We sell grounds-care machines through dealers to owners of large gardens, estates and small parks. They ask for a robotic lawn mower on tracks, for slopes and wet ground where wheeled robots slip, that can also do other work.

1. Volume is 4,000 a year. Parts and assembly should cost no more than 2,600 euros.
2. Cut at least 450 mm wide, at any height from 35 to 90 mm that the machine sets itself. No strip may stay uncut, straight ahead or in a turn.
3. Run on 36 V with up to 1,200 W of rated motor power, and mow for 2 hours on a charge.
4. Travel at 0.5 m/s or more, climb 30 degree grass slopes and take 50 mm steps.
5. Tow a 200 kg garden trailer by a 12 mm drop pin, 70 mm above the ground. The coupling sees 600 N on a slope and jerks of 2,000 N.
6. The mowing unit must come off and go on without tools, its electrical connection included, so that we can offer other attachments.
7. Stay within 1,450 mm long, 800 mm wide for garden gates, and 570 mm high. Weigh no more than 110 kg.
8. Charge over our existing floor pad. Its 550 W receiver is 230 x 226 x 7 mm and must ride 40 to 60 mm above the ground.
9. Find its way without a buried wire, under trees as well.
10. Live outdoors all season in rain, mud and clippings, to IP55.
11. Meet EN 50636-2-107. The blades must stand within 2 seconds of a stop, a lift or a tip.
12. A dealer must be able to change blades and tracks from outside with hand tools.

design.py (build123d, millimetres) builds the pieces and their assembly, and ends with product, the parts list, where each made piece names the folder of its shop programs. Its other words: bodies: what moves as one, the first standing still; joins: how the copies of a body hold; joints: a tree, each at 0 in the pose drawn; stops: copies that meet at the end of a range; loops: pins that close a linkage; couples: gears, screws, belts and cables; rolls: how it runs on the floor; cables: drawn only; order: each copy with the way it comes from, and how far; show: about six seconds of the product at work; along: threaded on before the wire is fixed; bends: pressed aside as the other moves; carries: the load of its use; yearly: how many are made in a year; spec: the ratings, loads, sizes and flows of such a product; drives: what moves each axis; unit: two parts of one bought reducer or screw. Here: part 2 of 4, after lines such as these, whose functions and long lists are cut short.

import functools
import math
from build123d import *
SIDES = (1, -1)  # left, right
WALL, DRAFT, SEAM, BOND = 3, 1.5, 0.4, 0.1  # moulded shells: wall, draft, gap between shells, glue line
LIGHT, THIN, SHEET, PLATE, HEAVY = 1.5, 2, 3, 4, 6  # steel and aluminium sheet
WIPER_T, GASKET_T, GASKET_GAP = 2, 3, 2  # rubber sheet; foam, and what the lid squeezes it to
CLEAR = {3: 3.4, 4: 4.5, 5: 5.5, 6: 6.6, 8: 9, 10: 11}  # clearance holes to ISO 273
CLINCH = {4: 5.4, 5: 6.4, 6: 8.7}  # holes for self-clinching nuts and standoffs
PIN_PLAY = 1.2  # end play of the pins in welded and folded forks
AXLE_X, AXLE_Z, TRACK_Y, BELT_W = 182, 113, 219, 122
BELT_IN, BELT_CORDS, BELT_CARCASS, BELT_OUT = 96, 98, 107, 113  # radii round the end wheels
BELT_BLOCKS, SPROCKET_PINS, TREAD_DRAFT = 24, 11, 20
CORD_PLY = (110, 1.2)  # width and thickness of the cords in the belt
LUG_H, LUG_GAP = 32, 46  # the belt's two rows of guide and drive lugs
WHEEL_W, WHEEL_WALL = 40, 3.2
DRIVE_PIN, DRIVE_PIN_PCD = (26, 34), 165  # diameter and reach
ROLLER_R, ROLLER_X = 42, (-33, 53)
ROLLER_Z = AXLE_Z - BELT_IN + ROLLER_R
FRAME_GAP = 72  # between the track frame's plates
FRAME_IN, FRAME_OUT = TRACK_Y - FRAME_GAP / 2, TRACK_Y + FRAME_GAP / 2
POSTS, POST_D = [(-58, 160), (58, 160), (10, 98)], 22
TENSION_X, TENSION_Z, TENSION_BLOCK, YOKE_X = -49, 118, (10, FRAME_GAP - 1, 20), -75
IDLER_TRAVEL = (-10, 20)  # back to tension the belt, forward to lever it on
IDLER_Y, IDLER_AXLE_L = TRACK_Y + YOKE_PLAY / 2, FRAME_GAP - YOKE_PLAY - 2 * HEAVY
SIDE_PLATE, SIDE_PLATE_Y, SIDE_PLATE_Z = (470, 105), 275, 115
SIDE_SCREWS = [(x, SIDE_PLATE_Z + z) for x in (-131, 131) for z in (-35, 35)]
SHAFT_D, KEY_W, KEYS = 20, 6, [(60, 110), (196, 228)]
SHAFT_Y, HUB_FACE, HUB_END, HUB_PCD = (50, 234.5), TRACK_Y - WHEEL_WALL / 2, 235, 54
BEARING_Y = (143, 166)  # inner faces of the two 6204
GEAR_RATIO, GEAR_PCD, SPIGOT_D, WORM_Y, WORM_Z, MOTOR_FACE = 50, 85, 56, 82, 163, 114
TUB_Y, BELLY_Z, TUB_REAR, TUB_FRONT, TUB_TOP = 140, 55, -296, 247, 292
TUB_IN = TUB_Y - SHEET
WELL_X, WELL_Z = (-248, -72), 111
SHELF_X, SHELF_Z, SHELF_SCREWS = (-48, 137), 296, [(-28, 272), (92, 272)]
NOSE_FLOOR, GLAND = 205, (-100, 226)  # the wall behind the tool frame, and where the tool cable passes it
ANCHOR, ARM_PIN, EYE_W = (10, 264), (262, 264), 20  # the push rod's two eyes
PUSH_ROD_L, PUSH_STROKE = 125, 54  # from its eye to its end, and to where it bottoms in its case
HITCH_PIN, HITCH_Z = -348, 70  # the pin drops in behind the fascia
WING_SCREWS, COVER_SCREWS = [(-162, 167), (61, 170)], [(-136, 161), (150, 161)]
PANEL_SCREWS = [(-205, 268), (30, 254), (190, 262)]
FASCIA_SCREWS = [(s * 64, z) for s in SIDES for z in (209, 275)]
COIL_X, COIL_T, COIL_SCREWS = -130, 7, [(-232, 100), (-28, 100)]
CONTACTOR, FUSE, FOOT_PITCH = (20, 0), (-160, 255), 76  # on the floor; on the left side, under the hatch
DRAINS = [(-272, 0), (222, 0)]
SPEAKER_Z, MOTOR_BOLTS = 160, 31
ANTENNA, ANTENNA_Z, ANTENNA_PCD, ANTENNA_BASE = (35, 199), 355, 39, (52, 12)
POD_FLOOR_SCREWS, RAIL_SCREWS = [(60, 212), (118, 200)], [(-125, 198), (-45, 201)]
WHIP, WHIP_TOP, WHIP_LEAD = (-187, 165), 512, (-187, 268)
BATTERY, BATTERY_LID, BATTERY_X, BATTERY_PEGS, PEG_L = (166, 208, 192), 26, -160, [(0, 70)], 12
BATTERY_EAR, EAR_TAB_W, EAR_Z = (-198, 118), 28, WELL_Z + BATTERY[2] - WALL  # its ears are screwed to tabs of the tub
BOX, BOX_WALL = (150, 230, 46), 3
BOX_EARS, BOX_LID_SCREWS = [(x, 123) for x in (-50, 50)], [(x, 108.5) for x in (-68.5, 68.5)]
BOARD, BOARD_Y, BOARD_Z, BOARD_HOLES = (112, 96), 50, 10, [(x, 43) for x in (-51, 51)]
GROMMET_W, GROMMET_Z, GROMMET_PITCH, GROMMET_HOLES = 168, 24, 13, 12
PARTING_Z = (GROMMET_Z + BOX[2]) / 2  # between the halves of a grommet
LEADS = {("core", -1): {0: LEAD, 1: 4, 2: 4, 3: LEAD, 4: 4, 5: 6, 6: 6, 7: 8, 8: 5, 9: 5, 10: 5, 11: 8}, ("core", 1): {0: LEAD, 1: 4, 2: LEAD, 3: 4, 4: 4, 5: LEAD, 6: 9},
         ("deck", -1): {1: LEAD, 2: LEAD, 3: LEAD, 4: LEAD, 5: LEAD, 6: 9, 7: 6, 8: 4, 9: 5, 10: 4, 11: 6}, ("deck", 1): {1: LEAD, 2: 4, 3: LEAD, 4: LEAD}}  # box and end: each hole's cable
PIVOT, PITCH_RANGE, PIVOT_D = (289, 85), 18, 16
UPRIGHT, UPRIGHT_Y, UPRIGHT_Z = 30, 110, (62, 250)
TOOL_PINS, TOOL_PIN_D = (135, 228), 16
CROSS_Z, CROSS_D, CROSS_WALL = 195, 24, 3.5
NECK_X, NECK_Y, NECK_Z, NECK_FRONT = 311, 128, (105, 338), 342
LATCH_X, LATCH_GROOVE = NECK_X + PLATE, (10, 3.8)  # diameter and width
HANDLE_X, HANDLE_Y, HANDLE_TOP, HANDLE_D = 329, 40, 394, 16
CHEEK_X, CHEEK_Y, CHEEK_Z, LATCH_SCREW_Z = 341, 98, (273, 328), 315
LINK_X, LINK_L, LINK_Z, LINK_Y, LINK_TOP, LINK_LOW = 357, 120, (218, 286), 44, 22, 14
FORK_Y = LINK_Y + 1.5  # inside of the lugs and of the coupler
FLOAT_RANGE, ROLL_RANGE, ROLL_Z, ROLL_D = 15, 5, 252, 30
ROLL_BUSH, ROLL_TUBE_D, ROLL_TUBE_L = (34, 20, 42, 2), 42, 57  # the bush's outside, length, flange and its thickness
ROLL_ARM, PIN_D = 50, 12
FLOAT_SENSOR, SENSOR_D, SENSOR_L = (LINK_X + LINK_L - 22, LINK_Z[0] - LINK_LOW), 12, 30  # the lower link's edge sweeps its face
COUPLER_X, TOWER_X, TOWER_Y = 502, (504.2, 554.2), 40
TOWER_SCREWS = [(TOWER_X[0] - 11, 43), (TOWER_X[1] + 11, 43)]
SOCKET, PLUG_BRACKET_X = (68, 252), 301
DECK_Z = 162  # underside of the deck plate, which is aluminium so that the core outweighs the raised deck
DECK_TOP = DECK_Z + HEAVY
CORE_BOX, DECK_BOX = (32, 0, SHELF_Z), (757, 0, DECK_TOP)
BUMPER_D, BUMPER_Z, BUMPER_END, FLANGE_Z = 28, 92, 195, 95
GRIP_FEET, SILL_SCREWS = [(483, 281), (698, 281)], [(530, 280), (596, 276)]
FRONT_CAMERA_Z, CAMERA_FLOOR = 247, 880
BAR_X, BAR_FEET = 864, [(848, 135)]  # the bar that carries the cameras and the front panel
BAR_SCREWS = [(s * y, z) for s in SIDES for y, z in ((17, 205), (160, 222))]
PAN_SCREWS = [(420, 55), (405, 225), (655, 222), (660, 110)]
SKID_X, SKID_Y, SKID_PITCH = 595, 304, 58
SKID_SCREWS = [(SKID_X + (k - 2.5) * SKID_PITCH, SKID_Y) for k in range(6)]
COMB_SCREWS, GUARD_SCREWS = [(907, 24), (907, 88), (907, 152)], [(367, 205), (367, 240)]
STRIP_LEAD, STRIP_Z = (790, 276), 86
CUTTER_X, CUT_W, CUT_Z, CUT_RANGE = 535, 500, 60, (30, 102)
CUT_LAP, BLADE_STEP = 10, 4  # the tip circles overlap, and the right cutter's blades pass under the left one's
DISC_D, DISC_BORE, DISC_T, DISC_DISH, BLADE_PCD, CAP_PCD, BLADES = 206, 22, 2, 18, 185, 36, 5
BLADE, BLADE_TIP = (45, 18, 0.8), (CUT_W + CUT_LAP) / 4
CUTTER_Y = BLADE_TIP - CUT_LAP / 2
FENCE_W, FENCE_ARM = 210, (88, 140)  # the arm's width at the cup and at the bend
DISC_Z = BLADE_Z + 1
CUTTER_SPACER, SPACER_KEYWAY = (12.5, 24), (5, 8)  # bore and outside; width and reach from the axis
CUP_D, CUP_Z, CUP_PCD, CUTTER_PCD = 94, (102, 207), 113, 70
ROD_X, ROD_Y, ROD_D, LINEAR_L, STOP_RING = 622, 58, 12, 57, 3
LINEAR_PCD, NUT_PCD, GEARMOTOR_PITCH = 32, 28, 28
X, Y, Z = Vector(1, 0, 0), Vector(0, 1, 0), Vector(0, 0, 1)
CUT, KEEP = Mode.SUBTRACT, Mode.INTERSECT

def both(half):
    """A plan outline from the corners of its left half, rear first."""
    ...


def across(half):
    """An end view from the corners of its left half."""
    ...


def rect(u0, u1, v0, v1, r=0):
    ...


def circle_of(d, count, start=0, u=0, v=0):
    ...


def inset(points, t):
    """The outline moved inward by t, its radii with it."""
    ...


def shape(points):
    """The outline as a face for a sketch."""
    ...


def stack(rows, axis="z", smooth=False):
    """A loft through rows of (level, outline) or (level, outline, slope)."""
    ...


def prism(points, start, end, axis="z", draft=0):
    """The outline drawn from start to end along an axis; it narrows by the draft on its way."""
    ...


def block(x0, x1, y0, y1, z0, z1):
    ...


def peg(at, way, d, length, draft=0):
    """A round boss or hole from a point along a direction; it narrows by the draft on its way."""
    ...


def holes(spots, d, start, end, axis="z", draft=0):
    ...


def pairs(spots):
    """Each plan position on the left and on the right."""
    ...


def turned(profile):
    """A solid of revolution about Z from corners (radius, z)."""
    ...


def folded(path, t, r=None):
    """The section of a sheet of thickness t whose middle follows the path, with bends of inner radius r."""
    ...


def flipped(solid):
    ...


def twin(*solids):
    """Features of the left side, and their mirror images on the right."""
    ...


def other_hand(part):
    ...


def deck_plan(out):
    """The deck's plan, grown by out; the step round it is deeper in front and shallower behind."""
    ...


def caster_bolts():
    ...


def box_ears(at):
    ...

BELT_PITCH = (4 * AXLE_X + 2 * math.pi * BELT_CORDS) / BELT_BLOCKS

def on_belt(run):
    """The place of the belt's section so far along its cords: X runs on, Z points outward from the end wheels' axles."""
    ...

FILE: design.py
def belt_band(r, half, bevel=0):
    outline = [(-AXLE_X - r, -r, r), (AXLE_X + r, -r, r), (AXLE_X + r, r, r), (-AXLE_X - r, r, r)]
    if bevel:
        return stack([(-half, inset(outline, bevel)), (1.6 * bevel - half, outline), (half - 1.6 * bevel, outline), (half, inset(outline, bevel))], "y")
    return prism(outline, -half, half, "y")


def tread_groove(points, top, floor):
    """A groove in the tread, with flat flanks that close toward its floor."""
    mouth = [Vector(u, v, top) for u, v, _ in points]
    foot = [Vector(u, v, floor) for u, v, _ in inset(points, (top - floor) * math.tan(math.radians(TREAD_DRAFT)))]
    flanks = [(mouth[k - 1], mouth[k], foot[k], foot[k - 1]) for k in range(len(points))]
    return Solid(Shell([Face(Wire.make_polygon(face)) for face in (mouth, foot, *flanks)]))


def tread_grooves():
    """One block's share of the tread: a stepped cross groove, and on each side two zigzag sipes and four nicks in the edge."""
    half = BELT_W / 2 + 2
    cross = [(-9, -half), (-9, -26), (3, -20), (3, 20), (-9, 26), (-9, half), (-2, half), (-2, 30), (10, 24), (10, -24), (-2, -30), (-2, -half)]
    zigzag = [(0, 8), (5, 19), (0, 30), (5, 41), (1, 50)]
    grooves = [tread_groove(inset(cross, -1.8), BELT_OUT + 2, BELT_CARCASS)]
    for x in (20, 33):
        for s in SIDES:
            sipe = [(x + u - 1.2, s * v) for u, v in zigzag] + [(x + u + 1.2, s * v) for u, v in zigzag[::-1]]
            grooves.append((x, tread_groove(inset([(u - x, v) for u, v in sipe], -0.7), BELT_OUT + 1, BELT_OUT - 2)))
    nick = [(-1.5, BELT_OUT + 1), (1.5, BELT_OUT + 1), (0, BELT_OUT - 3)]
    grooves += [(x, prism(nick, s * (half - 11), s * half, "y")) for x in (6, 16, 27, 38) for s in SIDES]
    return [(0, grooves[0]), *grooves[1:]]


LUG = [(-8, BELT_IN + 1), (8, BELT_IN + 1), (2.5, BELT_IN - LUG_H), (-2.5, BELT_IN - LUG_H)]


def lug_row(side, solid):
    """The two rows stand half a pitch apart, so that each half of the mould reaches the other's lugs."""
    return [on_belt((k + 0.5 * (side > 0)) * BELT_PITCH) * solid for k in range(BELT_BLOCKS)]


def make_belt_cords():
    width, t = CORD_PLY
    with BuildPart() as p:
        add(belt_band(BELT_CORDS + t / 2, width / 2))
        add(belt_band(BELT_CORDS - t / 2, width), mode=CUT)
    return p.part


def make_belt(corded=True):
    half = BELT_W / 2
    lug = stack([(LUG_GAP / 2, LUG), (half - 1, [(-3, BELT_IN + 1), (3, BELT_IN + 1), (2.5, BELT_IN - 1), (-2.5, BELT_IN - 1)])], "y")
    with BuildPart() as p:
        add(belt_band(BELT_OUT, half, 5))
        add(belt_band(BELT_IN, half + 1), mode=CUT)
        add([*lug_row(1, lug), *lug_row(-1, flipped(lug))])
        add([on_belt(k * BELT_PITCH + ahead * BELT_CORDS / BELT_OUT) * groove for k in range(BELT_BLOCKS) for ahead, groove in tread_grooves()], mode=CUT)
        add([on_belt((k + 0.5 * (s < 0)) * BELT_PITCH) * block(-2, 2, s * (CORD_PLY[0] / 2 - 4), s * (half + 1), BELT_IN - 1, BELT_CORDS) for k in range(1, BELT_BLOCKS, 3) for s in SIDES],
            mode=CUT)  # marks of the ledges that carry the cords in the mould
        add(make_belt_cords(), mode=CUT if corded else Mode.ADD)
    return p.part


def wheel_section(r, hub):
    """Half the section of a moulded wheel: rim, web, and the corners of its hub."""
    half, w = WHEEL_W / 2, WHEEL_WALL
    side = [(r - 0.3, half - 0.6), (r - 0.9, half), (r - w + 0.3, half), (r - w - 0.1, w / 2, 0.8), *hub]
    return [(r, 0), *side, *((u, -v, *c) for u, v, *c in side[::-1] if v)]


def wheel_ribs(r0, r1, count):
    """Ribs on both faces of the web, those of one face between those of the other."""
    top = WHEEL_W / 2 - 3
    rib = stack([(0, rect(r0, r1, -1.3, 1.3)), (top, rect(r0 + 0.4, r1, -1, 1))])
    return [Rot(0, 0, 360 * (k + turn / 2) / count) * Rot(180 * turn, 0, 0) * rib for k in range(count) for turn in (0, 1)]


WHEEL_SEAT = [(16.4, WHEEL_W / 2), (15.96, WHEEL_W / 2 - 0.6), (15.96, WHEEL_W / 2 - 10), (14.9, WHEEL_W / 2 - 10)]  # for a 6201


def bearing_wheel(r, ribs, bored):
    half = WHEEL_W / 2
    seat = WHEEL_SEAT if bored else [(15.7, half), (15.5, half - 9.7), (14.9, half - 9.7)]
    with BuildPart() as p:
        add(turned(wheel_section(r, [(19.4, WHEEL_WALL / 2, 0.8), (19.1, half), *seat, (14.8, 0)])))
        add(wheel_ribs(17.8, r - 1.8, ribs))
    return p.part


def make_idler(bored=True):
    return bearing_wheel(BELT_IN, 10, bored)


def make_roller(bored=True):
    return bearing_wheel(ROLLER_R, 6, bored)


def make_sprocket():
    """Hollow pins on both sides push the belt's lugs."""
    d, reach = DRIVE_PIN
    rows = [(circle_of(DRIVE_PIN_PCD, SPROCKET_PINS, 180 / SPROCKET_PINS * (s < 0)), s) for s in SIDES]
    with BuildPart() as p:
        add(turned(wheel_section(BELT_IN, [(17.1, WHEEL_WALL / 2)])))
        add(wheel_ribs(38, (DRIVE_PIN_PCD - d) / 2 + 1.5, SPROCKET_PINS))
        add([pin for spots, s in rows for pin in holes(spots, d, 0, s * reach, draft=1)])
        add([pin for spots, s in rows for pin in holes(spots, d - 6, s * reach, s * WHEEL_WALL / 2, draft=1)], mode=CUT)
        add(holes(circle_of(HUB_PCD, 5), CLEAR[6], -5, 5), mode=CUT)
    return p.part


def axle_section(length):
    """Half of a wheel's axle: the collar between its bearings, and their seats."""
    return [(8, WHEEL_W / 2 - 10), (6, WHEEL_W / 2 - 10), (6, length / 2 - 0.5), (5.5, length / 2)]


def tapped_both_ends(half, d, depth):
    length = 2 * half[-1][1]
    with BuildPart() as p:
        add(turned([(0, -length / 2), *((r, -z) for r, z in half[::-1]), *half, (0, length / 2)]))
        for s in SIDES:
            add(peg((0, 0, s * length / 2), -Z * s, d, depth), mode=CUT)
    return p.part


def make_roller_axle():
    return tapped_both_ends(axle_section(FRAME_GAP), *AXLE_THREAD)


def make_idler_axle():
    return tapped_both_ends(axle_section(IDLER_AXLE_L), *AXLE_THREAD)


POST_L = FRAME_OUT - TUB_Y


POST_END, POST_THREAD, AXLE_THREAD = [(POST_D / 2, POST_L / 2 - 0.5), (POST_D / 2 - 0.5, POST_L / 2)], (10, 22), (8, 18)


def make_frame_post():
    return tapped_both_ends(POST_END, *POST_THREAD)


def frame_plate(front, post_hole, outer):
    outline = [(-212, 96, 14), (-148, 67, 10), (-70, 47, 10), (70, 47, 10), (front, 67, 8), (front, 163, 8), (74, 179, 10), (-74, 179, 10), (-142, 164, 10), (-212, 130, 14)]
    with BuildPart() as p:
        with BuildSketch(Plane.XZ):
            add(shape(outline))
            with Locations(*POSTS):
                Circle(post_hole / 2, mode=CUT)
            with Locations(*[(x, ROLLER_Z) for x in ROLLER_X]):
                Circle(4.2, mode=CUT)
            with Locations((sum(IDLER_TRAVEL) / 2 - AXLE_X, AXLE_Z)):  # the outer screw clamps the idler; the inner one's head only slides
                SlotCenterToCenter(IDLER_TRAVEL[1] - IDLER_TRAVEL[0], 8.4 if outer else 13.4, mode=CUT)
            with Locations((-104, AXLE_Z), (85, AXLE_Z)):
                SlotCenterToCenter(26, 30, mode=CUT)
            if outer:
                with Locations(*SIDE_SCREWS):
                    Circle(CLINCH[6] / 2, mode=CUT)
                with Locations((TENSION_X + 15, TENSION_Z)):
                    RectangleRounded(28, 54, 8, mode=CUT)  # for the spanner that tensions the belt
        extrude(amount=-PLATE)
    return p.part


def make_inner_frame_plate():
    return frame_plate(128, POST_D + 0.3, False)


def make_outer_frame_plate():
    return frame_plate(141, CLEAR[10], True)


def make_tension_block():
    with BuildPart() as p:
        Box(*TENSION_BLOCK)
        add(peg((-6, 0, 0), X, 8, 12), mode=CUT)
    return p.part


YOKE_W, YOKE_END = 25, -AXLE_X - 14


def make_tension_yoke():
    half, web = (IDLER_AXLE_L + HEAVY) / 2, YOKE_X - HEAVY / 2  # carries the belt's peak pull alone
    with BuildPart() as p:
        with BuildSketch():
            add(shape(folded([(YOKE_END, half), (web, half), (web, -half), (YOKE_END, -half)], HEAVY, 9)))
        extrude(amount=YOKE_W / 2, both=True)
        add(holes([(-AXLE_X, 0)], 8.4, -40, 40, "y"), mode=CUT)
    return p.part


def make_side_plate():
    with BuildPart() as p:
        with BuildSketch(Plane.XZ):
            with Locations((0, SIDE_PLATE_Z)):
                SlotOverall(*SIDE_PLATE)
            with Locations(*SIDE_SCREWS):
                Circle(CLEAR[6] / 2, mode=CUT)
        extrude(amount=-THIN)
    return p.part


# ---------------------------------------------------------------- track drives; Z is the machine's Y
SHAFT = [(SHAFT_D / 2 - 0.8, SHAFT_Y[0]), (SHAFT_D / 2 - 0.01, SHAFT_Y[0] + 0.8), (SHAFT_D / 2 - 0.01, BEARING_Y[0] - 4), (SHAFT_D / 2, BEARING_Y[0] - 3), (SHAFT_D / 2, BEARING_Y[0] + 14), (12.5, BEARING_Y[0] + 14), (12.5, BEARING_Y[1]),
         (SHAFT_D / 2, BEARING_Y[1]), (SHAFT_D / 2, BEARING_Y[1] + 15), (SHAFT_D / 2 - 0.015, BEARING_Y[1] + 16), (SHAFT_D / 2 - 0.015, SHAFT_Y[1] - 0.8), (SHAFT_D / 2 - 0.8, SHAFT_Y[1])]
KEYSEAT = SHAFT_D / 2 - 3.5  # DIN 6885
CIRCLIP = (9.5, BEARING_Y[0] - 1.3, BEARING_Y[0])  # groove to DIN 471: radius, from, to


def key_outline(start, end):
    return rect(-KEY_W / 2, KEY_W / 2, start, end, KEY_W / 2 - 0.01)

def make_drive_shaft():
    with BuildPart() as p:
        add(turned([(0, SHAFT_Y[0]), *SHAFT, (0, SHAFT_Y[1])]))
        add([prism(key_outline(*key), KEYSEAT, SHAFT_D, "x") for key in KEYS], mode=CUT)
        add(turned(rect(CIRCLIP[0], SHAFT_D, *CIRCLIP[1:])), mode=CUT)
        add(peg((0, 0, SHAFT_Y[1]), -Z, 8, 20), mode=CUT)
    return p.part


HOUSING_END = BEARING_Y[1] + 22
HOUSING_OUT = [(50.5, TUB_Y), (51, TUB_Y + 0.5), (51, TUB_Y + 7.5), (50.5, TUB_Y + 8), (30, TUB_Y + 8), (30, HOUSING_END - 1), (29, HOUSING_END)]
HOUSING_IN = [(SPIGOT_D / 2 + 0.5, TUB_Y), (SPIGOT_D / 2, TUB_Y + 0.5), (SPIGOT_D / 2, BEARING_Y[0]), (24, BEARING_Y[0]), (23.5, BEARING_Y[0] + 0.5), (23.5, BEARING_Y[0] + 14), (20, BEARING_Y[0] + 14),
              (20, BEARING_Y[1]), (23.5, BEARING_Y[1]), (23.5, HOUSING_END - 0.5), (24, HOUSING_END)]  # two 6204 and a 35 x 47 seal


def make_bearing_housing():
    with BuildPart() as p:
        add(turned(HOUSING_OUT + HOUSING_IN[::-1]))
        add(holes(circle_of(GEAR_PCD, 4, 45), CLEAR[8], TUB_Y, TUB_Y + 8), mode=CUT)
    return p.part


HUB_SHIM, HUB_NECK = 1, 35  # the shim bears on the bearing's inner ring only
HUB_NOSE = BEARING_Y[1] + 14 + HUB_SHIM
HUB_OUT = [(HUB_NECK / 2 - 0.8, HUB_NOSE), (HUB_NECK / 2, HUB_NOSE + 1.5), (HUB_NECK / 2, HUB_FACE - 9), (34.5, HUB_FACE - 9), (35, HUB_FACE - 8.5), (35, HUB_FACE - 0.5), (34.5, HUB_FACE), (17, HUB_FACE), (17, HUB_END - 1), (16, HUB_END)]


def make_sprocket_hub():
    with BuildPart() as p:
        add(turned([(SHAFT_D / 2, HUB_NOSE), *HUB_OUT, (SHAFT_D / 2, HUB_END)]))
        add(block(0, SHAFT_D / 2 + 2.8, -KEY_W / 2, KEY_W / 2, HUB_NOSE, HUB_END), mode=CUT)
        add(holes(circle_of(HUB_PCD, 5), 6, HUB_FACE - 9, HUB_FACE), mode=CUT)
    return p.part


# ---------------------------------------------------------------- tub
FUSE_SCREWS, CONTACTOR_SCREWS = [(FUSE[0] + s * FOOT_PITCH / 2, FUSE[1]) for s in SIDES], pairs([(CONTACTOR[0], FOOT_PITCH / 2)])


def tub_side(own_holes, own_d):
    outline = [(TUB_REAR + SHEET, BELLY_Z - 5, 6), (TUB_REAR + SHEET, TUB_TOP - 9, 3), (214, TUB_TOP - 9, 4), (214, 272, 10), (264, 234, 10), (264, 128, 20), (309, 102, 12), (309, 66, 12), (288, BELLY_Z - 5, 10)]
    middle = TUB_Y - SHEET / 2
    tab = folded([(middle, TUB_TOP - 20), (middle, TUB_TOP - SHEET / 2), (181, TUB_TOP - SHEET / 2)], SHEET)
    ear_tab = folded([(middle, TUB_TOP - 20), (middle, EAR_Z - SHEET / 2), (BATTERY_EAR[1] - 10, EAR_Z - SHEET / 2)], SHEET)
    with BuildPart() as p:
        with BuildSketch(Plane.XZ.offset(-TUB_IN)):
            add(shape(outline))
        extrude(amount=-SHEET)
        for (x0, _), (x1, _) in zip(WING_SCREWS, COVER_SCREWS):
            add(prism(tab, x0 - 12, x1 + 12, "x"))
        add(prism(ear_tab, BATTERY_EAR[0] - EAR_TAB_W / 2, BATTERY_EAR[0] + EAR_TAB_W / 2, "x"))
        add(holes([BATTERY_EAR], CLINCH[6], EAR_Z - SHEET, EAR_Z), mode=CUT)
        with BuildSketch(Plane.XZ.offset(-TUB_IN)):
            with Locations((AXLE_X, AXLE_Z)):
                Circle(SPIGOT_D / 2 + 0.2)
            for spots, d in ((circle_of(GEAR_PCD, 4, 45, AXLE_X, AXLE_Z), CLEAR[8]), (POSTS, CLEAR[10]), (PANEL_SCREWS, CLINCH[5]), (SHELF_SCREWS, CLEAR[6]), ([PIVOT], PIVOT_D + 0.3), (own_holes, own_d)):
                with Locations(*spots):
                    Circle(d / 2)
        extrude(amount=-SHEET, mode=CUT)
        add(holes(WING_SCREWS, CLINCH[6], TUB_TOP - SHEET, TUB_TOP) + holes(COVER_SCREWS, CLINCH[5], TUB_TOP - SHEET, TUB_TOP), mode=CUT)
    return p.part


def make_tub_side_left():
    return tub_side(FUSE_SCREWS, CLINCH[4])


def make_tub_side_right():
    return other_hand(tub_side([WHIP_LEAD], 10))


def make_belly():
    h = SHEET / 2
    with BuildPart() as p:
        with BuildSketch(Plane.XZ):
            add(shape(folded([(TUB_REAR + h, TUB_TOP - 8), (TUB_REAR + h, BELLY_Z + h), (TUB_FRONT - h, BELLY_Z + h), (TUB_FRONT - h, 150)], SHEET, 6)))
        extrude(amount=TUB_IN, both=True)
        floor, rear = (BELLY_Z, BELLY_Z + SHEET), (TUB_REAR, TUB_REAR + SHEET, "x")
        add(holes(pairs(COIL_SCREWS), CLINCH[5], *floor) + holes(CONTACTOR_SCREWS, CLINCH[4], *floor) + holes(DRAINS, 8, *floor), mode=CUT)
        add(holes([(-40, 0)], 14, *floor), mode=CUT)  # the charger's lead
        add(holes(FASCIA_SCREWS, CLINCH[4], *rear) + holes([(0, 236)], 40, *rear) + holes([(0, SPEAKER_Z), *circle_of(24, 6, 0, 0, SPEAKER_Z)], 6, *rear), mode=CUT)
    return p.part


def make_battery_well():
    (x0, x1), h = WELL_X, THIN / 2
    with BuildPart() as p:
        with BuildSketch(Plane.XZ):
            add(shape(folded([(x0 - h, WELL_Z + 110), (x0 - h, WELL_Z - h), (x1 + h, WELL_Z - h), (x1 + h, WELL_Z + 110)], THIN)))
        extrude(amount=TUB_IN, both=True)
        add(holes([(BATTERY_X + x, y) for x, y in pairs(BATTERY_PEGS)], 14, WELL_Z - THIN, WELL_Z), mode=CUT)
        add(prism(rect(BATTERY_X - 55, BATTERY_X + 55, -48, 48, 12), WELL_Z - THIN, WELL_Z), mode=CUT)
    return p.part


def make_hitch():
    x, z, end = TUB_REAR - PLATE / 2, HITCH_Z, HITCH_PIN - 16
    with BuildPart() as p:
        with BuildSketch(Plane.XZ):
            add(shape(folded([(x, 102), (x, z), (end, z)], PLATE)))
        extrude(amount=35, both=True)
        add(prism(rect(end, 0, -35, 35, 16), 0, 200), mode=KEEP)
        add(holes([(HITCH_PIN, 0)], 13, z - 3, z + 3), mode=CUT)
    return p.part


def make_shelf():
    y, z = TUB_IN - PLATE / 2, SHELF_Z - PLATE / 2
    with BuildPart() as p:
        with BuildSketch(Plane.YZ.offset(SHELF_X[0])):
            add(shape(folded([(-y, 260), (-y, z), (y, z), (y, 260)], PLATE)))
        extrude(amount=SHELF_X[1] - SHELF_X[0])
        add(holes(SHELF_SCREWS, CLINCH[6], -TUB_Y, TUB_Y, "y") + holes(box_ears(CORE_BOX), CLINCH[5], SHELF_Z - PLATE, SHELF_Z), mode=CUT)
        add(twin(prism(rect(-20, SHELF_X[1] - 7, 48, 104, 8), SHELF_Z - PLATE, SHELF_Z)), mode=CUT)
    return p.part


def make_nose_wall():
    """Shuts the tub behind the tool frame, over the gearboxes and up to the crown."""
    x, half = SHELF_X[1] + LIGHT / 2, TUB_IN - 2.5
    with BuildPart() as p:
        with BuildSketch(Plane.XZ):
            add(shape(folded([(x, 400), (x, NOSE_FLOOR), (212, NOSE_FLOOR), (TUB_FRONT - 1, 152)], LIGHT, 3)))
        extrude(amount=half, both=True)
        add(prism(across([(half, 140), (half, 374, 5), (60, 398, 150)]), 130, 260, "x"), mode=KEEP)
        add([prism(rect(-69, 23, 228, 289, 12), x - 1, x + 1, "x"), *holes([GLAND], 16.3, x - 1, x + 1, "x")], mode=CUT)  # for the push rod and the gland
    return p.part


def make_anchor_lug():
    x, z = ANCHOR
    with BuildPart() as p:
        with BuildSketch(Plane.XZ):
            add(shape([(x - 50, SHELF_Z - PLATE), (x - 12, z - 15, 10), (x + 15, z - 15, 10), (x + 17, SHELF_Z - PLATE)]))
            with Locations(ANCHOR):
                Circle(5.1, mode=CUT)
        extrude(amount=PLATE / 2, both=True)
    return p.part


def make_wing_plate():
    outline = [(-203, 153, 4), (-203, 203, 8), (28, 213), (40, 224, 6), (130, 224, 6), (130, 184, 4), (76, 184, 4), (76, 157, 4), (46, 157, 4), (30, 191, 6), (-153, 188, 4), (-153, 153, 4)]
    with BuildPart() as p:
        with BuildSketch():
            add(shape(outline))
            for spots, d in ((WING_SCREWS, CLEAR[6]), (RAIL_SCREWS + POD_FLOOR_SCREWS, CLEAR[4]), ([WHIP], 10)):
                with Locations(*spots):
                    Circle(d / 2, mode=CUT)
        extrude(amount=HEAVY / 2, both=True)
    return p.part


BASE_OUT = [(ANTENNA_BASE[0] / 2, 0), (ANTENNA_BASE[0] / 2, ANTENNA_BASE[1] - 1), (ANTENNA_BASE[0] / 2 - 1, ANTENNA_BASE[1])]


def make_antenna_base():
    with BuildPart() as p:
        add(turned([(6, 0), *BASE_OUT, (6, ANTENNA_BASE[1])]))
        add(holes(circle_of(ANTENNA_PCD, 3, 90), CLEAR[3], 0, ANTENNA_BASE[1]), mode=CUT)
    return p.part


# ---------------------------------------------------------------- electronics box
def box_plan(t):
    return inset(rect(-BOX[0] / 2, BOX[0] / 2, -BOX[1] / 2, BOX[1] / 2, 6), t)


def box_hollow(wall, more):
    """The box's inside, with a block in each corner for the lid's screw."""
    x, y, (u, v) = BOX[0] / 2 - wall, BOX[1] / 2 - wall, (c - 4.4 - more for c in BOX_LID_SCREWS[1])
    return both([(-x, v, 2.5), (-u, v, 3), (-u, y, 2.5), (u, y, 2.5), (u, v, 3), (x, v, 2.5)])


def board_holes():
    return [(x, s * BOARD_Y + y) for s in SIDES for x, y in pairs(BOARD_HOLES)]


def grommet_slot():
    half = GROMMET_W / 2
    return [(-half - 0.4, BOX[2] + 1), (-half + 0.4, GROMMET_Z, 1), (half - 0.4, GROMMET_Z, 1), (half + 0.4, BOX[2] + 1)]


LID_Z, LID_PAD = BOX[2] + GASKET_GAP, 6.2


def make_box(drilled=True):
    height = BOX[2]
    with BuildPart() as p:
        add(prism(box_plan(-1), 0, height, draft=1.25))
        add([prism(rect(x - 8, x + 8, y - 12 * math.copysign(1, y), y + 7 * math.copysign(1, y), 3), 0, 4, draft=3) for x, y in pairs(BOX_EARS)])
        add(prism(box_hollow(2.4, 0), height + 1, BOX_WALL, draft=1.6), mode=CUT)
        add(holes(pairs(BOX_LID_SCREWS), LID_PAD, height, LID_Z, draft=3))  # the lid stops on these
        add(holes(pairs(BOX_LID_SCREWS), 6.4, 0, 31, draft=1.8) + holes(pairs(BOX_LID_SCREWS), 2.9, LID_Z, LID_Z - 8, draft=2), mode=CUT)
        add(holes(board_holes(), 8, 1, BOARD_Z, draft=3))
        add(prism(grommet_slot(), -BOX[0], BOX[0], "x"), mode=CUT)
        if drilled:
            add(holes(pairs(BOX_EARS), CLEAR[5], 0, 4) + holes(pairs(BOX_LID_SCREWS), 4, LID_Z, LID_Z - 11) + holes(board_holes(), 3, BOARD_Z, BOARD_Z - 6), mode=CUT)
    return p.part


def make_box_gasket():
    with BuildPart() as p:
        with BuildSketch():
            add(shape(box_plan(0)))
            add(shape(box_hollow(5, 3)), mode=CUT)
            with Locations(*pairs(BOX_LID_SCREWS)):
                Circle(LID_PAD / 2 + 0.1, mode=CUT)
        extrude(amount=GASKET_T)
    return p.part


def make_box_lid():
    with BuildPart() as p:
        with BuildSketch():
            add(shape(box_plan(0)))
            with Locations(*pairs(BOX_LID_SCREWS)):
                Circle(CLEAR[4] / 2, mode=CUT)
        extrude(amount=PLATE)
    return p.part


def lane(k):
    return (k - (GROMMET_HOLES - 1) / 2) * GROMMET_PITCH


def make_grommet(box, end):
    """One of two like halves, drawn below their parting. The leads are laid in with their plugs on; each notch is a tenth smaller than its cable, to seal and grip it."""
    with BuildPart() as p:
        with BuildSketch():
            add(shape(rect(-GROMMET_W / 2, GROMMET_W / 2, GROMMET_Z - PARTING_Z, 0)))
            for k, d in LEADS[box, end].items():
                with Locations((lane(k), 0)):
                    Circle(round(0.9 * d, 1) / 2, mode=CUT)
        extrude(amount=BOX_WALL)
    return p.part


def bare_board():
    with BuildPart() as p:
        with BuildSketch():
            Rectangle(*BOARD)
            with Locations(*pairs(BOARD_HOLES)):
                Circle(1.6, mode=CUT)
        extrude(amount=1.6)
    return p.part


def make_motor_board():
    return bare_board()


def make_main_board():
    return bare_board()


def make_sensor_board():
    return bare_board()


# ---------------------------------------------------------------- tool frame, neck and float links
def make_upright():
    with BuildPart() as p:
        with BuildSketch(Plane.XY.offset(UPRIGHT_Z[0])):
            RectangleRounded(UPRIGHT, UPRIGHT, 3)
            RectangleRounded(UPRIGHT - 4, UPRIGHT - 4, 1, mode=CUT)
        extrude(amount=UPRIGHT_Z[1] - UPRIGHT_Z[0])
        add(holes([(0, PIVOT[1]), (0, CROSS_Z)], CROSS_D + 0.2, -20, 20, "y") + holes([(0, z) for z in TOOL_PINS], TOOL_PIN_D + 0.2, -20, 20, "x"), mode=CUT)
    return p.part


PIVOT_TUBE_L, CROSS_TUBE_L, PIVOT_BUSH_D, PIVOT_SEAT = 2 * TUB_IN - 3, 2 * UPRIGHT_Y + UPRIGHT, 18, 20


def cross_tube(length, seat=0):
    with BuildPart() as p:
        Cylinder(CROSS_D / 2, length)
        Cylinder(CROSS_D / 2 - CROSS_WALL, length, mode=CUT)
        if seat:
            add([peg((0, 0, s * length / 2), -Z * s, PIVOT_BUSH_D, seat) for s in SIDES], mode=CUT)
    return p.part


def make_pivot_tube():
    return cross_tube(PIVOT_TUBE_L, PIVOT_SEAT)


def make_cross_tube():
    return cross_tube(CROSS_TUBE_L)


def make_lift_arm():
    (x0, z0), (x1, z1) = (PIVOT[0], CROSS_Z), ARM_PIN
    with BuildPart() as p:
        with BuildSketch(Plane.XZ):
            add(shape([(x0 - 16, z0 - 20, 14), (x0 + 20, z0 - 20, 14), (x0 + 20, z0 + 12, 20), (x1 + 10, z1 + 13, 10), (x1 - 16, z1 + 13, 10), (x0 - 24, z0 + 5, 30)]))
            for spot, d in (((x0, z0), CROSS_D + 0.3), (ARM_PIN, 10.2)):
                with Locations(spot):
                    Circle(d / 2, mode=CUT)
        extrude(amount=PLATE / 2, both=True)
    return p.part


PIN_R, GROOVE_R, GROOVE_END = TOOL_PIN_D / 2, LATCH_GROOVE[0] / 2, LATCH_X + LATCH_GROOVE[1]
TOOL_PIN = [(PIN_R - 0.5, PIVOT[0] - 17), (PIN_R, PIVOT[0] - 16.5), (PIN_R, PIVOT[0] + UPRIGHT / 2), (11, PIVOT[0] + UPRIGHT / 2), (11, NECK_X), (PIN_R, NECK_X), (PIN_R, LATCH_X), (GROOVE_R, LATCH_X),
            (GROOVE_R, GROOVE_END), (PIN_R, GROOVE_END), (PIN_R, LATCH_X + 8), (4, LATCH_X + 15)]


def make_tool_pin():
    """Z is the machine's X: shank, collar, groove for the latch, and a pointed head."""
    with BuildPart() as p:
        add(turned([(0, TOOL_PIN[0][1]), *TOOL_PIN, (0, TOOL_PIN[-1][1])]))
    return p.part


CLIPS = {10: (8, 16, 1), 12: (10, 20, 1.2), 16: (12, 23, 1.3)}  # DIN 6799 for each pin: groove, outside, thickness
PIVOT_GRIP, EYE_GRIP, LINK_GRIP = 2 * TUB_Y + PIN_PLAY, EYE_W + 1 + 2 * PLATE + PIN_PLAY, 2 * (FORK_Y + HEAVY) + PIN_PLAY


def clevis_section(d, grip):
    r, (groove, _, t) = d / 2 - 0.03, CLIPS[d]
    return [(r + 2, -3), (r + 2, 0), (r, 0), (r, grip), (groove / 2, grip), (groove / 2, grip + t + 0.05), (r, grip + t + 0.05), (r, grip + t + 2.2), (r - 0.8, grip + t + 3)]


def clevis_pin(d, grip):
    section = clevis_section(d, grip)
    with BuildPart() as p:
        add(turned([(0, -3), *section, (0, section[-1][1])]))
    return p.part


PIVOT_PIN_HALF = [(PIVOT_D / 2 if r > CLIPS[PIVOT_D][0] / 2 + 1.5 else r, z) for r, z in clevis_section(PIVOT_D, PIVOT_GRIP / 2)[3:]]


def make_pivot_pin():
    """Bright bar with a clip's groove at each end."""
    end = PIVOT_PIN_HALF[-1][1]
    with BuildPart() as p:
        add(turned([(0, -end), *((r, -z) for r, z in PIVOT_PIN_HALF[::-1]), *PIVOT_PIN_HALF, (0, end)]))
    return p.part


def make_eye_pin():
    return clevis_pin(10, EYE_GRIP)


def make_link_pin():
    return clevis_pin(PIN_D, LINK_GRIP)


def make_plug_bracket():
    """Holds the tool plug in line with the neck's socket, so that it mates as the deck slides onto the tool pins."""
    (y, z), upright = SOCKET, UPRIGHT_Y - UPRIGHT / 2
    with BuildPart() as p:
        with BuildSketch(Plane.YZ.offset(PLUG_BRACKET_X)):
            add(shape([(upright, z - 38), (upright, UPRIGHT_Z[1] - 2), (y + 13, z + 16, 8), (y - 16, z + 16, 8), (y - 16, z - 14, 8)]))
            with Locations(SOCKET):
                Circle(10.2, mode=CUT)
        extrude(amount=-PLATE)
    return p.part


def make_neck_cheek():
    """Its screw runs in the latch's slit and guides it. X is the machine's Y."""
    with BuildPart() as p:
        with BuildSketch():
            add(shape(rect(CHEEK_Y, NECK_Y - PLATE, *CHEEK_Z, 1)))
            with Locations((UPRIGHT_Y, LATCH_SCREW_Z)):
                Circle(2, mode=CUT)
        extrude(amount=PLATE / 2, both=True)
    return p.part


def make_neck():
    x, y, (z0, z1) = NECK_X + PLATE / 2, NECK_Y - PLATE / 2, NECK_Z
    with BuildPart() as p:
        with BuildSketch(Plane.XY.offset(z0)):
            add(shape(folded([(NECK_FRONT, y), (x, y), (x, -y), (NECK_FRONT, -y)], PLATE)))
        extrude(amount=z1 - 10 - z0)
        with BuildSketch(Plane.XZ):
            add(shape(folded([(x, z1 - 20), (x, z1 - PLATE / 2), (NECK_FRONT, z1 - PLATE / 2)], PLATE)))
        extrude(amount=HANDLE_Y + 14, both=True)
        web = (NECK_X, LATCH_X, "x")
        add(holes([(s * UPRIGHT_Y, z) for s in SIDES for z in TOOL_PINS], TOOL_PIN_D + 1, *web) + holes([SOCKET], 20.2, *web), mode=CUT)
        add(holes(pairs([(HANDLE_X, HANDLE_Y)]), CLEAR[6], z1 - PLATE, z1), mode=CUT)
    return p.part


def make_neck_lug():
    with BuildPart() as p:
        with BuildSketch(Plane.XZ):
            add(shape([(LATCH_X, LINK_Z[0] - 13), (LINK_X + 15, LINK_Z[0] - 13, 14), (LINK_X + 15, LINK_Z[1] + 15, 12), (LATCH_X, LINK_Z[1] + 15)]))
            with Locations(*[(LINK_X, z) for z in LINK_Z]):
                Circle(PIN_D / 2 + 0.1, mode=CUT)
        extrude(amount=HEAVY / 2, both=True)
    return p.part


def make_latch():
    """Its fork drops into the grooves of both tool pins, and springs shut under the upper; its lever lies along the neck cover. X is the machine's Y."""
    y, (low, high), slot, slit = UPRIGHT_Y, TOOL_PINS, GROOVE_R + 0.2, 3
    seat = high + GROOVE_R * math.sqrt(2)  # where its sloping shoulders would meet
    tine = [(7, low - 16), (slot, low - 10), (slot, high - 7), (GROOVE_R - 0.6, high - 3.2, 1.5), (slot, high - 0.5), (slot, seat - slot), (slit, seat - slit), (slit, 324, 2.5)]
    outline = [(y - 12, low - 16, 2), *((y - u, *rest) for u, *rest in tine), *((y + u, *rest) for u, *rest in tine[::-1]), (y + 9.5, low - 16, 1),
               (y + 9.5, 344, 3), (141, 344, 2), (141, 350, 2), (126, 351, 6), (92, 376, 8), (79, 376, 3), (79, 366, 3), (y - 12, 350, 8)]
    with BuildPart() as p:
        with BuildSketch():
            add(shape(outline))
        extrude(amount=SHEET / 2, both=True)
    return p.part


HANDLE_R, HANDLE_FOOT = 24, NECK_Z[1] + WALL


def make_neck_handle():
    top = HANDLE_TOP - HANDLE_D / 2 - HANDLE_FOOT
    with BuildPart() as p:
        with BuildLine(Plane.YZ) as path:
            FilletPolyline((-HANDLE_Y, 0), (-HANDLE_Y, top), (HANDLE_Y, top), (HANDLE_Y, 0), radius=HANDLE_R)
        with BuildSketch():
            with Locations((0, -HANDLE_Y)):
                Circle(HANDLE_D / 2)
        sweep(path=path.line)
        add(holes(pairs([(0, HANDLE_Y)]), 6, 0, 14), mode=CUT)
    return p.part


def stop_hole(arm, degrees):
    """The hole that lets an M6 stop screw swing so far each way."""
    return 6 + 4 * arm * math.sin(math.radians(degrees / 2))


def float_stop():
    """Where a pin between the links meets the lower one's back as the deck drops, and the upper one's edges as it rises."""
    angle, back, edge = math.radians(FLOAT_RANGE), LINK_TOP + PIN_D / 2, LINK_LOW + PIN_D / 2
    above = (LINK_Z[1] - LINK_Z[0]) / 2 + (back - edge) / 2 / math.cos(angle)
    return LINK_X + LINK_L - (above * math.cos(angle) - back) / math.sin(angle), LINK_Z[0] + above


def make_float_link():
    y, top, low = LINK_Y - SHEET / 2, LINK_TOP - SHEET / 2, -LINK_LOW
    side = [(-13, low, 12), (LINK_L + 13, low, 12), (LINK_L + 13, 13, 11), (LINK_L - 18, 13), (LINK_L - 18, 30), (18, 30), (18, 13), (-13, 13, 11)]
    with BuildPart() as p:
        with BuildSketch(Plane.YZ.offset(-20)):
            add(shape(folded([(-y, low), (-y, top), (y, top), (y, low)], SHEET)))
        extrude(amount=LINK_L + 40)
        add(prism(side, -60, 60, "y"), mode=KEEP)
        add(holes([(0, 0), (LINK_L, 0)], PIN_D + 2, -60, 60, "y"), mode=CUT)
    return p.part


def make_coupler():
    x, y, pin = COUPLER_X - HEAVY / 2, FORK_Y + HEAVY / 2, LINK_X + LINK_L
    with BuildPart() as p:
        with BuildSketch(Plane.XY.offset(ROLL_Z - 62)):
            add(shape(folded([(pin - 50, y), (x, y), (x, -y), (pin - 50, -y)], HEAVY, 10)))
        extrude(amount=112)
        add(holes([*((pin, z) for z in LINK_Z), float_stop()], PIN_D + 0.2, -60, 60, "y") + holes([FLOAT_SENSOR], SENSOR_D, -60, 0, "y"), mode=CUT)
        add(holes([(0, ROLL_Z)], ROLL_D + 0.2, x - 4, x + 4, "x") + holes([(0, ROLL_Z - ROLL_ARM)], 6, x - 4, x + 4, "x"), mode=CUT)
    return p.part


ROLL_TUBE_X, ROLL_TUBE_R = (TOWER_X[0], TOWER_X[0] + ROLL_TUBE_L), ROLL_TUBE_D / 2 - 0.1
SPINDLE_END = ROLL_TUBE_X[1] + ROLL_BUSH[3] + 0.2
SPINDLE = [(ROLL_D / 2 + 3, COUPLER_X - HEAVY - 4), (ROLL_D / 2 + 3, COUPLER_X - HEAVY), (ROLL_D / 2 - 0.03, COUPLER_X - HEAVY), (ROLL_D / 2 - 0.03, SPINDLE_END - 0.6), (ROLL_D / 2 - 0.6, SPINDLE_END)]


def make_roll_spindle():
    with BuildPart() as p:
        add(turned([(0, SPINDLE[0][1]), *SPINDLE, (0, SPINDLE_END)]))
        add(peg((0, 0, SPINDLE_END), -Z, *POST_THREAD), mode=CUT)
    return p.part


def make_roll_tube():
    """Welded through both walls of the tower; it backs the roll bushes over their whole length."""
    with BuildPart() as p:
        add(turned(rect(ROLL_BUSH[0] / 2, ROLL_TUBE_R, *ROLL_TUBE_X)))
    return p.part


# ---------------------------------------------------------------- deck frame and cutters
TOWER_FOOT, TOWER_TOP = DECK_TOP + HEAVY, ROLL_Z + 30


def make_tower():
    x0, x1 = TOWER_X
    with BuildPart() as p:
        with BuildSketch(Plane.XY.offset(TOWER_FOOT)):
            add(shape(rect(x0, x1, -TOWER_Y, TOWER_Y, 6)))
            add(shape(inset(rect(x0, x1, -TOWER_Y, TOWER_Y, 6), PLATE)), mode=CUT)
        extrude(amount=TOWER_TOP - TOWER_FOOT)
        add(holes([(0, ROLL_Z)], ROLL_TUBE_D, x0, x1, "x") + holes([(0, ROLL_Z - ROLL_ARM)], round(stop_hole(ROLL_ARM, ROLL_RANGE), 1), x0, x0 + 5, "x"), mode=CUT)
    return p.part


def make_tower_foot():
    (x0, y), (x1, _) = TOWER_SCREWS
    with BuildPart() as p:
        with BuildSketch(Plane.XY.offset(DECK_TOP)):
            add(shape(rect(x0 - 9, x1 + 9, -y - 9, y + 9, 8)))
            add(shape(inset(rect(*TOWER_X, -TOWER_Y, TOWER_Y, 10), PLATE + 1)), mode=CUT)
            with Locations(*pairs(TOWER_SCREWS)):
                Circle(3, mode=CUT)
        extrude(amount=HEAVY)
    return p.part


def make_deck_plate():
    windows = [rect(395, 468, 80, 205, 14), rect(480, 635, 200, 252, 14), rect(675, 728, 150, 255, 14), rect(690, 830, 14, 100, 14),
               rect(744, 800, 214, 260, 14), rect(824, 862, 155, 215, 14), rect(844, 870, 14, 110, 10)]
    with BuildPart() as p:
        with BuildSketch(Plane.XY.offset(DECK_Z)):
            add(shape(inset(deck_plan(0), 6)))
            for window in windows:
                add([shape(window), shape([(x, -y, r) for x, y, r in window])], mode=CUT)
            for spots, d in ((pairs([(CUTTER_X, CUTTER_Y)]), CUP_D + 4), (pairs([(ROD_X, ROD_Y), STRIP_LEAD, *TOWER_SCREWS]), CLEAR[6]), (caster_bolts(), CLINCH[6]),
                             (pairs(PAN_SCREWS + SILL_SCREWS) + box_ears(DECK_BOX), CLINCH[5]), (pairs(BAR_FEET + GRIP_FEET), CLEAR[6])):
                with Locations(*spots):
                    Circle(d / 2, mode=CUT)
        extrude(amount=HEAVY)
    return p.part


def cup_screws():
    return [spot for s in SIDES for spot in circle_of(CUP_PCD, 3, 0, CUTTER_X, s * CUTTER_Y)]


def linear_screws():
    return pairs([(ROD_X + s * LINEAR_PCD / 2, ROD_Y) for s in SIDES])


def make_carrier():
    outline = both([(576, 57, 12), (496, 65, 20), (468, 99, 20), (468, 146, 20), (498, 185, 20), (570, 185, 40), (650, 84, 20)])
    with BuildPart() as p:
        with BuildSketch(Plane.XY.offset(CUP_Z[1])):
            add(shape(outline))
            for spots, d in ((cup_screws(), CLEAR[5]), (pairs([(CUTTER_X, CUTTER_Y)]), 30), (pairs([(ROD_X, ROD_Y)]), 21.2), (linear_screws(), 4), ([(ROD_X, 0)], 13), (pairs([(ROD_X, NUT_PCD / 2)]), 4)):
                with Locations(*spots):
                    Circle(d / 2, mode=CUT)
        extrude(amount=HEAVY)
    return p.part


def make_bridge():
    with BuildPart() as p:
        with BuildSketch():
            RectangleRounded(40, 2 * ROD_Y + 28, 8)
            for spots, d in ((pairs([(0, ROD_Y)]), CLEAR[6]), ([(0, 0)], 13), (pairs([(0, GEARMOTOR_PITCH / 2)]), CLEAR[4])):
                with Locations(*spots):
                    Circle(d / 2, mode=CUT)
        extrude(amount=PLATE)
    return p.part


def make_camera_bar():
    x, z = BAR_X + SHEET / 2, DECK_TOP + SHEET / 2
    web = (BAR_X, BAR_X + SHEET, "x")
    with BuildPart() as p:
        with BuildSketch(Plane.XZ):
            add(shape(folded([(BAR_X - 26, z), (x, z), (x, 270)], SHEET)))
        extrude(amount=168, both=True)
        add(prism(across([(168, 160), (168, 231, 4), (56, 231, 4), (44, 258, 4)]), 800, 900, "x"), mode=KEEP)
        add(holes(BAR_SCREWS, CLEAR[4], *web) + holes([(s * 20, FRONT_CAMERA_Z) for s in SIDES], CLEAR[3], *web), mode=CUT)
        add(holes([(0, FRONT_CAMERA_Z - 3), (-71.5, 203), (71.5, 203)], 10, *web) + holes(pairs(BAR_FEET), CLINCH[5], DECK_TOP, DECK_TOP + SHEET), mode=CUT)
    return p.part

def make_skid():
    """Drawn about the middle of its row of screws."""
    reach = SKID_SCREWS[-1][0] - SKID_X
    with BuildPart() as p:
        with BuildSketch(Plane.YZ):
            add(shape(folded([(10, FLANGE_Z - 1), (-13, FLANGE_Z - 1), (-13, 40)], THIN)))
        extrude(amount=reach + 30, both=True)
        add(prism([(-reach - 30, 100), (-reach - 30, 72, 6), (-reach + 12, 42, 14), (reach - 12, 42, 14), (reach + 30, 72, 6), (reach + 30, 100)], -30, 30, "y"), mode=KEEP)
        add(holes([(x - SKID_X, 0) for x, _ in SKID_SCREWS], CLEAR[4], FLANGE_Z - 2, FLANGE_Z) + holes([(x, 62) for x in (-110, -80, 80, 110)], 12, -15, -11, "y"), mode=CUT)
    return p.part


def make_rear_guard():
    """Drawn about the middle between its screws."""
    half = (GUARD_SCREWS[1][1] - GUARD_SCREWS[0][1]) / 2
    with BuildPart() as p:
        with BuildSketch(Plane.XZ):
            add(shape(folded([(-7, FLANGE_Z - 1), (12, FLANGE_Z - 1), (12, 34)], THIN)))
        extrude(amount=half + 10, both=True)
        add(prism(rect(-58, 58, 34, FLANGE_Z - 7, 6), 11, 13, "x"))
        add(holes(pairs([(0, half)]), CLEAR[4], FLANGE_Z - 2, FLANGE_Z), mode=CUT)
    return p.part


def make_fence():
    """Hangs from the motor cup on a widening arm, and turns in under the blades' tips. Drawn about the cutter's axis."""
    h, radius, (root, wide) = SHEET / 2, 5.5, (w / 2 for w in FENCE_ARM)
    top, low, out = CUP_Z[0] - h, CUT_Z - 8 - h, BLADE_TIP + 11
    plan = [(-root, -root, root - 1), (root, -root, root - 1), (root, 10), (wide, out - 12), (wide, out + 2), (-wide, out + 2), (-wide, out - 12), (-root, 10)]
    with BuildPart() as p:
        with BuildSketch(Plane.YZ):
            add(shape(folded([(-root, top), (out, top), (out, low), (out - 27, low)], SHEET, radius)))
        extrude(amount=FENCE_W / 2, both=True)
        add(block(-120, 120, -50, out + 5, top - 10, top + 2).cut(prism(plan, top - 11, top + 3)), mode=CUT)
        add([peg((0, 0, top - h), Z, 54, SHEET), *holes(circle_of(CUTTER_PCD, 4, 45), CLEAR[5], top - h, top + h)], mode=CUT)
        add([prism(rect(x0, x1, out - 22, out - 14, 3.9), low - h, low + h) for x0, x1 in ((-95, -22), (-12, 12), (22, 95))], mode=CUT)
    return p.part


def make_motor_cup(drilled=True):
    z0, z1 = CUP_Z
    r, lean = CUP_D / 2, (z1 - z0) * math.tan(math.radians(1))
    with BuildPart() as p:
        add(turned([(11.5, z0), (r - lean, z0, 2), (r, z1 - 5, 1), (CUP_PCD / 2 + 5.8, z1 - 5), (CUP_PCD / 2 + 6, z1), (r - 3, z1, 1), (r - 3 - lean, z0 + 4, 1), (11.8, z0 + 4)]))
        if drilled:
            add(holes([(0, 0)], 25, z0, z0 + 4) + holes(circle_of(CUTTER_PCD, 4, 45), CLEAR[5], z0, z0 + 4) + holes(circle_of(CUP_PCD, 3), 5, z1 - 5, z1), mode=CUT)
    return p.part


def make_wiper():
    with BuildPart() as p:
        with BuildSketch():
            Circle(CUP_D / 2 + 9)
            Circle(CUP_D / 2 - 1.5, mode=CUT)  # its lip lies on the tapered cup at every height
        extrude(amount=WIPER_T)
    return p.part


DISH_Z = DISC_Z + DISC_DISH
HUB_TOP = CUP_Z[0] - 1
CUTTER_HUB = [(10.5, DISH_Z), (10.95, DISH_Z + 0.5), (10.95, DISH_Z + DISC_T), (25, DISH_Z + DISC_T), (25, DISH_Z + 11.5), (24.5, DISH_Z + 12), (12, DISH_Z + 12), (12, HUB_TOP - 0.5), (11.5, HUB_TOP)]


def make_cutter_hub():
    with BuildPart() as p:
        add(turned([(6, DISH_Z), *CUTTER_HUB, (6, HUB_TOP)]))
        add(block(0, 7.8, -2, 2, DISH_Z, HUB_TOP), mode=CUT)  # keyway to DIN 6885
        add(holes(circle_of(CAP_PCD, 4, 45), 5, DISH_Z, DISH_Z + 12), mode=CUT)
    return p.part


def make_cutter_spacer():
    """Between the shoulder of the right motor's shaft and its hub: it lowers that cutter by the step."""
    (bore, outside), (width, reach) = CUTTER_SPACER, SPACER_KEYWAY
    with BuildPart() as p:
        with BuildSketch():
            Circle(outside / 2)
            Circle(bore / 2, mode=CUT)
            add(shape(rect(0, reach, -width / 2, width / 2)), mode=CUT)  # clears the shaft's key
        extrude(amount=BLADE_STEP)
    return p.part


DISC_LINE = [(29, DISC_DISH + 1), (54, 1), (62, 1), (67, 3.5), (73, 3.5), (78, 1)]  # radius and height of the sheet's middle


def disc_section(inner, outer):
    return folded([(inner, DISC_DISH + 1), *DISC_LINE, (outer, 1)], DISC_T, 8)


def make_disc():
    with BuildPart() as p:
        add(turned(disc_section(DISC_BORE / 2, DISC_D / 2)))
        add(holes(circle_of(CAP_PCD, 4, 45), CLEAR[5], 0, 25) + holes(circle_of(BLADE_PCD, BLADES), CLINCH[4], -1, 3), mode=CUT)
    return p.part


def make_cutter_cap():
    with BuildPart() as p:
        add(turned([(0, -13), (10.5, -13, 3), (11, -3.5, 1), (25.8, -3.5, 1), (26, 0), (8.5, 0), (8.2, -10.5, 1), (0, -10.5)]))
        add(holes(circle_of(CAP_PCD, 4, 45), CLEAR[5], 1, -5, draft=0.5), mode=CUT)
    return p.part


BLADE_OUT, BLADE_HOLE, BLADE_BEVEL = BLADE_TIP - BLADE_PCD / 2, 8.2, 20  # from the pivot to the tip; pivot; degrees


def make_blade():
    length, width, t = BLADE
    run = t / math.tan(math.radians(BLADE_BEVEL))
    with BuildPart() as p:
        with BuildSketch(Plane.YZ.offset(BLADE_OUT - length)):
            add(shape([(-width / 2, 0), (width / 2, 0), (width / 2 - run, t), (run - width / 2, t)]))
        extrude(amount=length)
        add(holes([(0, 0)], BLADE_HOLE, 0, t), mode=CUT)
    return p.part


# ---------------------------------------------------------------- bought parts, to their catalogue sizes
def lathed(profile, *less):
    with BuildPart() as p:
        add(turned(profile))
        if less:
            add(less, mode=CUT)
    return p.part


def sleeve(bore, outside, length):
    return lathed([(bore / 2, 0), (outside / 2, 0), (outside / 2, length), (bore / 2, length)])


def hexagon(flats):
    return circle_of(flats / math.cos(math.pi / 6), 6)


@functools.cache
def make_screw(spec):
    standard, size = spec.split()
    d, length = map(float, size.lstrip("M").split("x"))
    shank = [(0, -length), (0.38 * d, -length), (d / 2, 0.12 * d - length), (d / 2, 0)]
    if standard == "TAPPING":
        tip = [(0, -length), (0.1 * d, -length), (d / 2, 0.8 * d - length), (d / 2, 0)]
        return lathed([*tip, (0.95 * d, 0), (0.95 * d, 0.48 * d), (0.62 * d, 0.83 * d), (0, 0.83 * d)], block(-d / 2, d / 2, -0.4, 0.4, 0.4 * d, d), block(-0.4, 0.4, -d / 2, d / 2, 0.4 * d, d))
    if standard == "ISO4017":
        flats, high = {8: (13, 5.3), 10: (16, 6.4)}[d]
        with BuildPart() as p:
            add([turned([*shank, (0, 0)]), prism(hexagon(flats), 0, high)])
        return p.part
    if standard == "ISO7380":
        return lathed([*shank, (0.95 * d, 0), (0.95 * d, 0.1 * d), (0.75 * d, 0.36 * d), (0.4 * d, 0.55 * d), (0, 0.55 * d)], prism(hexagon(0.62 * d), 0.2 * d, d))
    head = {3: 5.5, 4: 7, 5: 8.5, 6: 10, 8: 13}[d] / 2
    return lathed([*shank, (head, 0), (head, 0.9 * d), (head - 0.08 * d, d), (0, d)], prism(hexagon(0.8 * d), 0.45 * d, d))


def make_nut(d, flats, high):
    with BuildPart() as p:
        add(prism(hexagon(flats), 0, high))
        add(peg((0, 0, 0), Z, d, high), mode=CUT)
    return p.part


def make_clip(d):
    groove, outside, t = CLIPS[d]
    return lathed([(groove / 2, 0), (outside / 2, 0), (outside / 2, t), (groove / 2, t)], prism([(0, 0), (outside, 0.7 * outside), (outside, -0.7 * outside)], 0, t))


def make_bush(bore, outside, length, flange, t):
    """A flanged polymer bush; its flange stands on z = 0 and its sleeve points to -z."""
    return lathed([(bore / 2 + 0.02, -length), (outside / 2, -length), (outside / 2, 0), (flange / 2, 0), (flange / 2, t), (bore / 2 + 0.02, t)])


def make_tube_plug():
    r = CROSS_D / 2 - CROSS_WALL + 0.04  # its ribs, as the bore squeezes them
    return lathed([(0, 0), (r - 2, 0), (r - 2, -10), (r - 0.5, -10), (r, -9), (r, 0), (CROSS_D / 2 - 1, 0), (CROSS_D / 2 - 2, 2), (0, 2)])


def make_key(start, end):
    with BuildPart() as p:
        add(prism(key_outline(start, end), KEYSEAT, KEYSEAT + KEY_W, "x"))
    return p.part


def make_clinch_nut(d):
    r, high = {4: (3.95, 2), 5: (4.35, 2), 6: (5.5, 4)}[d]
    return lathed([(d / 2, -0.9), (CLINCH[d] / 2, -0.9), (CLINCH[d] / 2, 0), (r, 0), (r, high), (d / 2, high)])


def make_lock_nut():
    with BuildPart() as p:
        add([prism(hexagon(8), 0, 4.7), peg((0, 0, 4.7), Z, 7.5, 1.5, 20)])
        add(peg((0, 0, 0), Z, 5, 6.2), mode=CUT)
    return p.part


def make_circlip():
    r, near, far = CIRCLIP
    return lathed(rect(r, 13, far - 1.2, far), block(0, 14, -1.5, 1.5, near, far))


def make_gland():
    with BuildPart() as p:
        add([turned([(0, -8), (8, -8), (8, 0), (7.6, 0), (7.6, 5.5), (10.6, 5.5), (10.6, 19), (10, 20.1), (7.6, 25), (0, 25)]), prism(hexagon(19), 0, 3.5)])
        add(peg((0, 0, -8), Z, 10, 33), mode=CUT)
    return p.part


GEAR_HALF, WORM_RISE, WORM_BACK = TUB_IN - WORM_Y, WORM_Z - AXLE_Z, MOTOR_FACE - AXLE_X
MOTOR_HOLES = [(u * MOTOR_BOLTS, v * MOTOR_BOLTS) for u in SIDES for v in SIDES]


def make_gear_case():
    with BuildPart() as p:
        add([peg((0, -half, 0), Y, d, 2 * half) for d, half in ((104, 36), (100, GEAR_HALF), (SPIGOT_D - 0.04, GEAR_HALF + 6))])
        add([peg((WORM_BACK, 0, WORM_RISE), X, 46, 106), prism(rect(-40, 40, WORM_RISE - 40, WORM_RISE + 40, 6), WORM_BACK, WORM_BACK + 12, "x")])
        add([peg((0, -13, 0), Y, 83, 26), peg((0, -70, 0), Y, 35.2, 140), peg((WORM_BACK, 0, WORM_RISE), X, 16, 2), peg((WORM_BACK + 0.9, 0, WORM_RISE), X, 24.2, 98)], mode=CUT)
        add([peg((u, s * GEAR_HALF, v), -Y * s, 8, 16) for s in SIDES for u, v in circle_of(GEAR_PCD, 4, 45)], mode=CUT)
        add([peg((WORM_BACK, u, WORM_RISE + v), X, 5, 12) for u, v in MOTOR_HOLES], mode=CUT)
    return p.part


def make_gear_wheel():
    profile = [(17.5, -GEAR_HALF), (17.5, -12.8), (41, -12.8), (41, -9), (35.7, 0, 12.3), (41, 9), (41, 12.8), (17.5, 12.8), (17.5, GEAR_HALF)]
    return lathed([(SHAFT_D / 2, -GEAR_HALF), *profile, (SHAFT_D / 2, GEAR_HALF)], block(0, SHAFT_D / 2 + 2.8, -KEY_W / 2, KEY_W / 2, -70, 70))


def make_gear_worm():
    return lathed([(0, 1), (12, 1), (12, 98.8), (0, 98.8)], peg((0, 0, 0), Z, 11, 25), block(0, 7.3, -2, 2, 0, 25))


def make_drive_stator():
    with BuildPart() as p:
        add([prism(rect(-40, 40, -40, 40, 6), 0, -8), peg((0, 0, 0), -Z, 76, 104)])
        add([peg((0, 0, -16), -Z, 40, 72), peg((0, 0, 0), -Z, 11.1, 104), *holes(MOTOR_HOLES, CLEAR[5], 0, -8)], mode=CUT)
    return p.part


def make_drive_rotor():
    with BuildPart() as p:
        add([peg((0, 0, 25), -Z, 11, 172), peg((0, 0, -16.2), -Z, 39, 71.6), block(0, 7, -2, 2, 4, 24)])
    return p.part


def make_drive_encoder():
    return lathed([(0, -152), (22, -152), (22, -136), (5.6, -136), (5.6, -148), (0, -148)])


def make_push_rod_case():
    """Drawn about its eye."""
    with BuildPart() as p:
        add([prism(rect(-66, 20, -22, 22, 12), -57, -18, "x"), peg((-57, 0, 0), -X, 36, 114), peg((-57, -44, 0), -X, 42, 95), prism(rect(-20, 11, -11, 11, 8), -EYE_W / 2, EYE_W / 2, "y")])
        add([peg((ANCHOR[0] + PUSH_ROD_L + PUSH_STROKE - ARM_PIN[0], 0, 0), -X, 20.1, 120), *holes([(0, 0)], 10.05, -20, 20, "y")], mode=CUT)
    return p.part
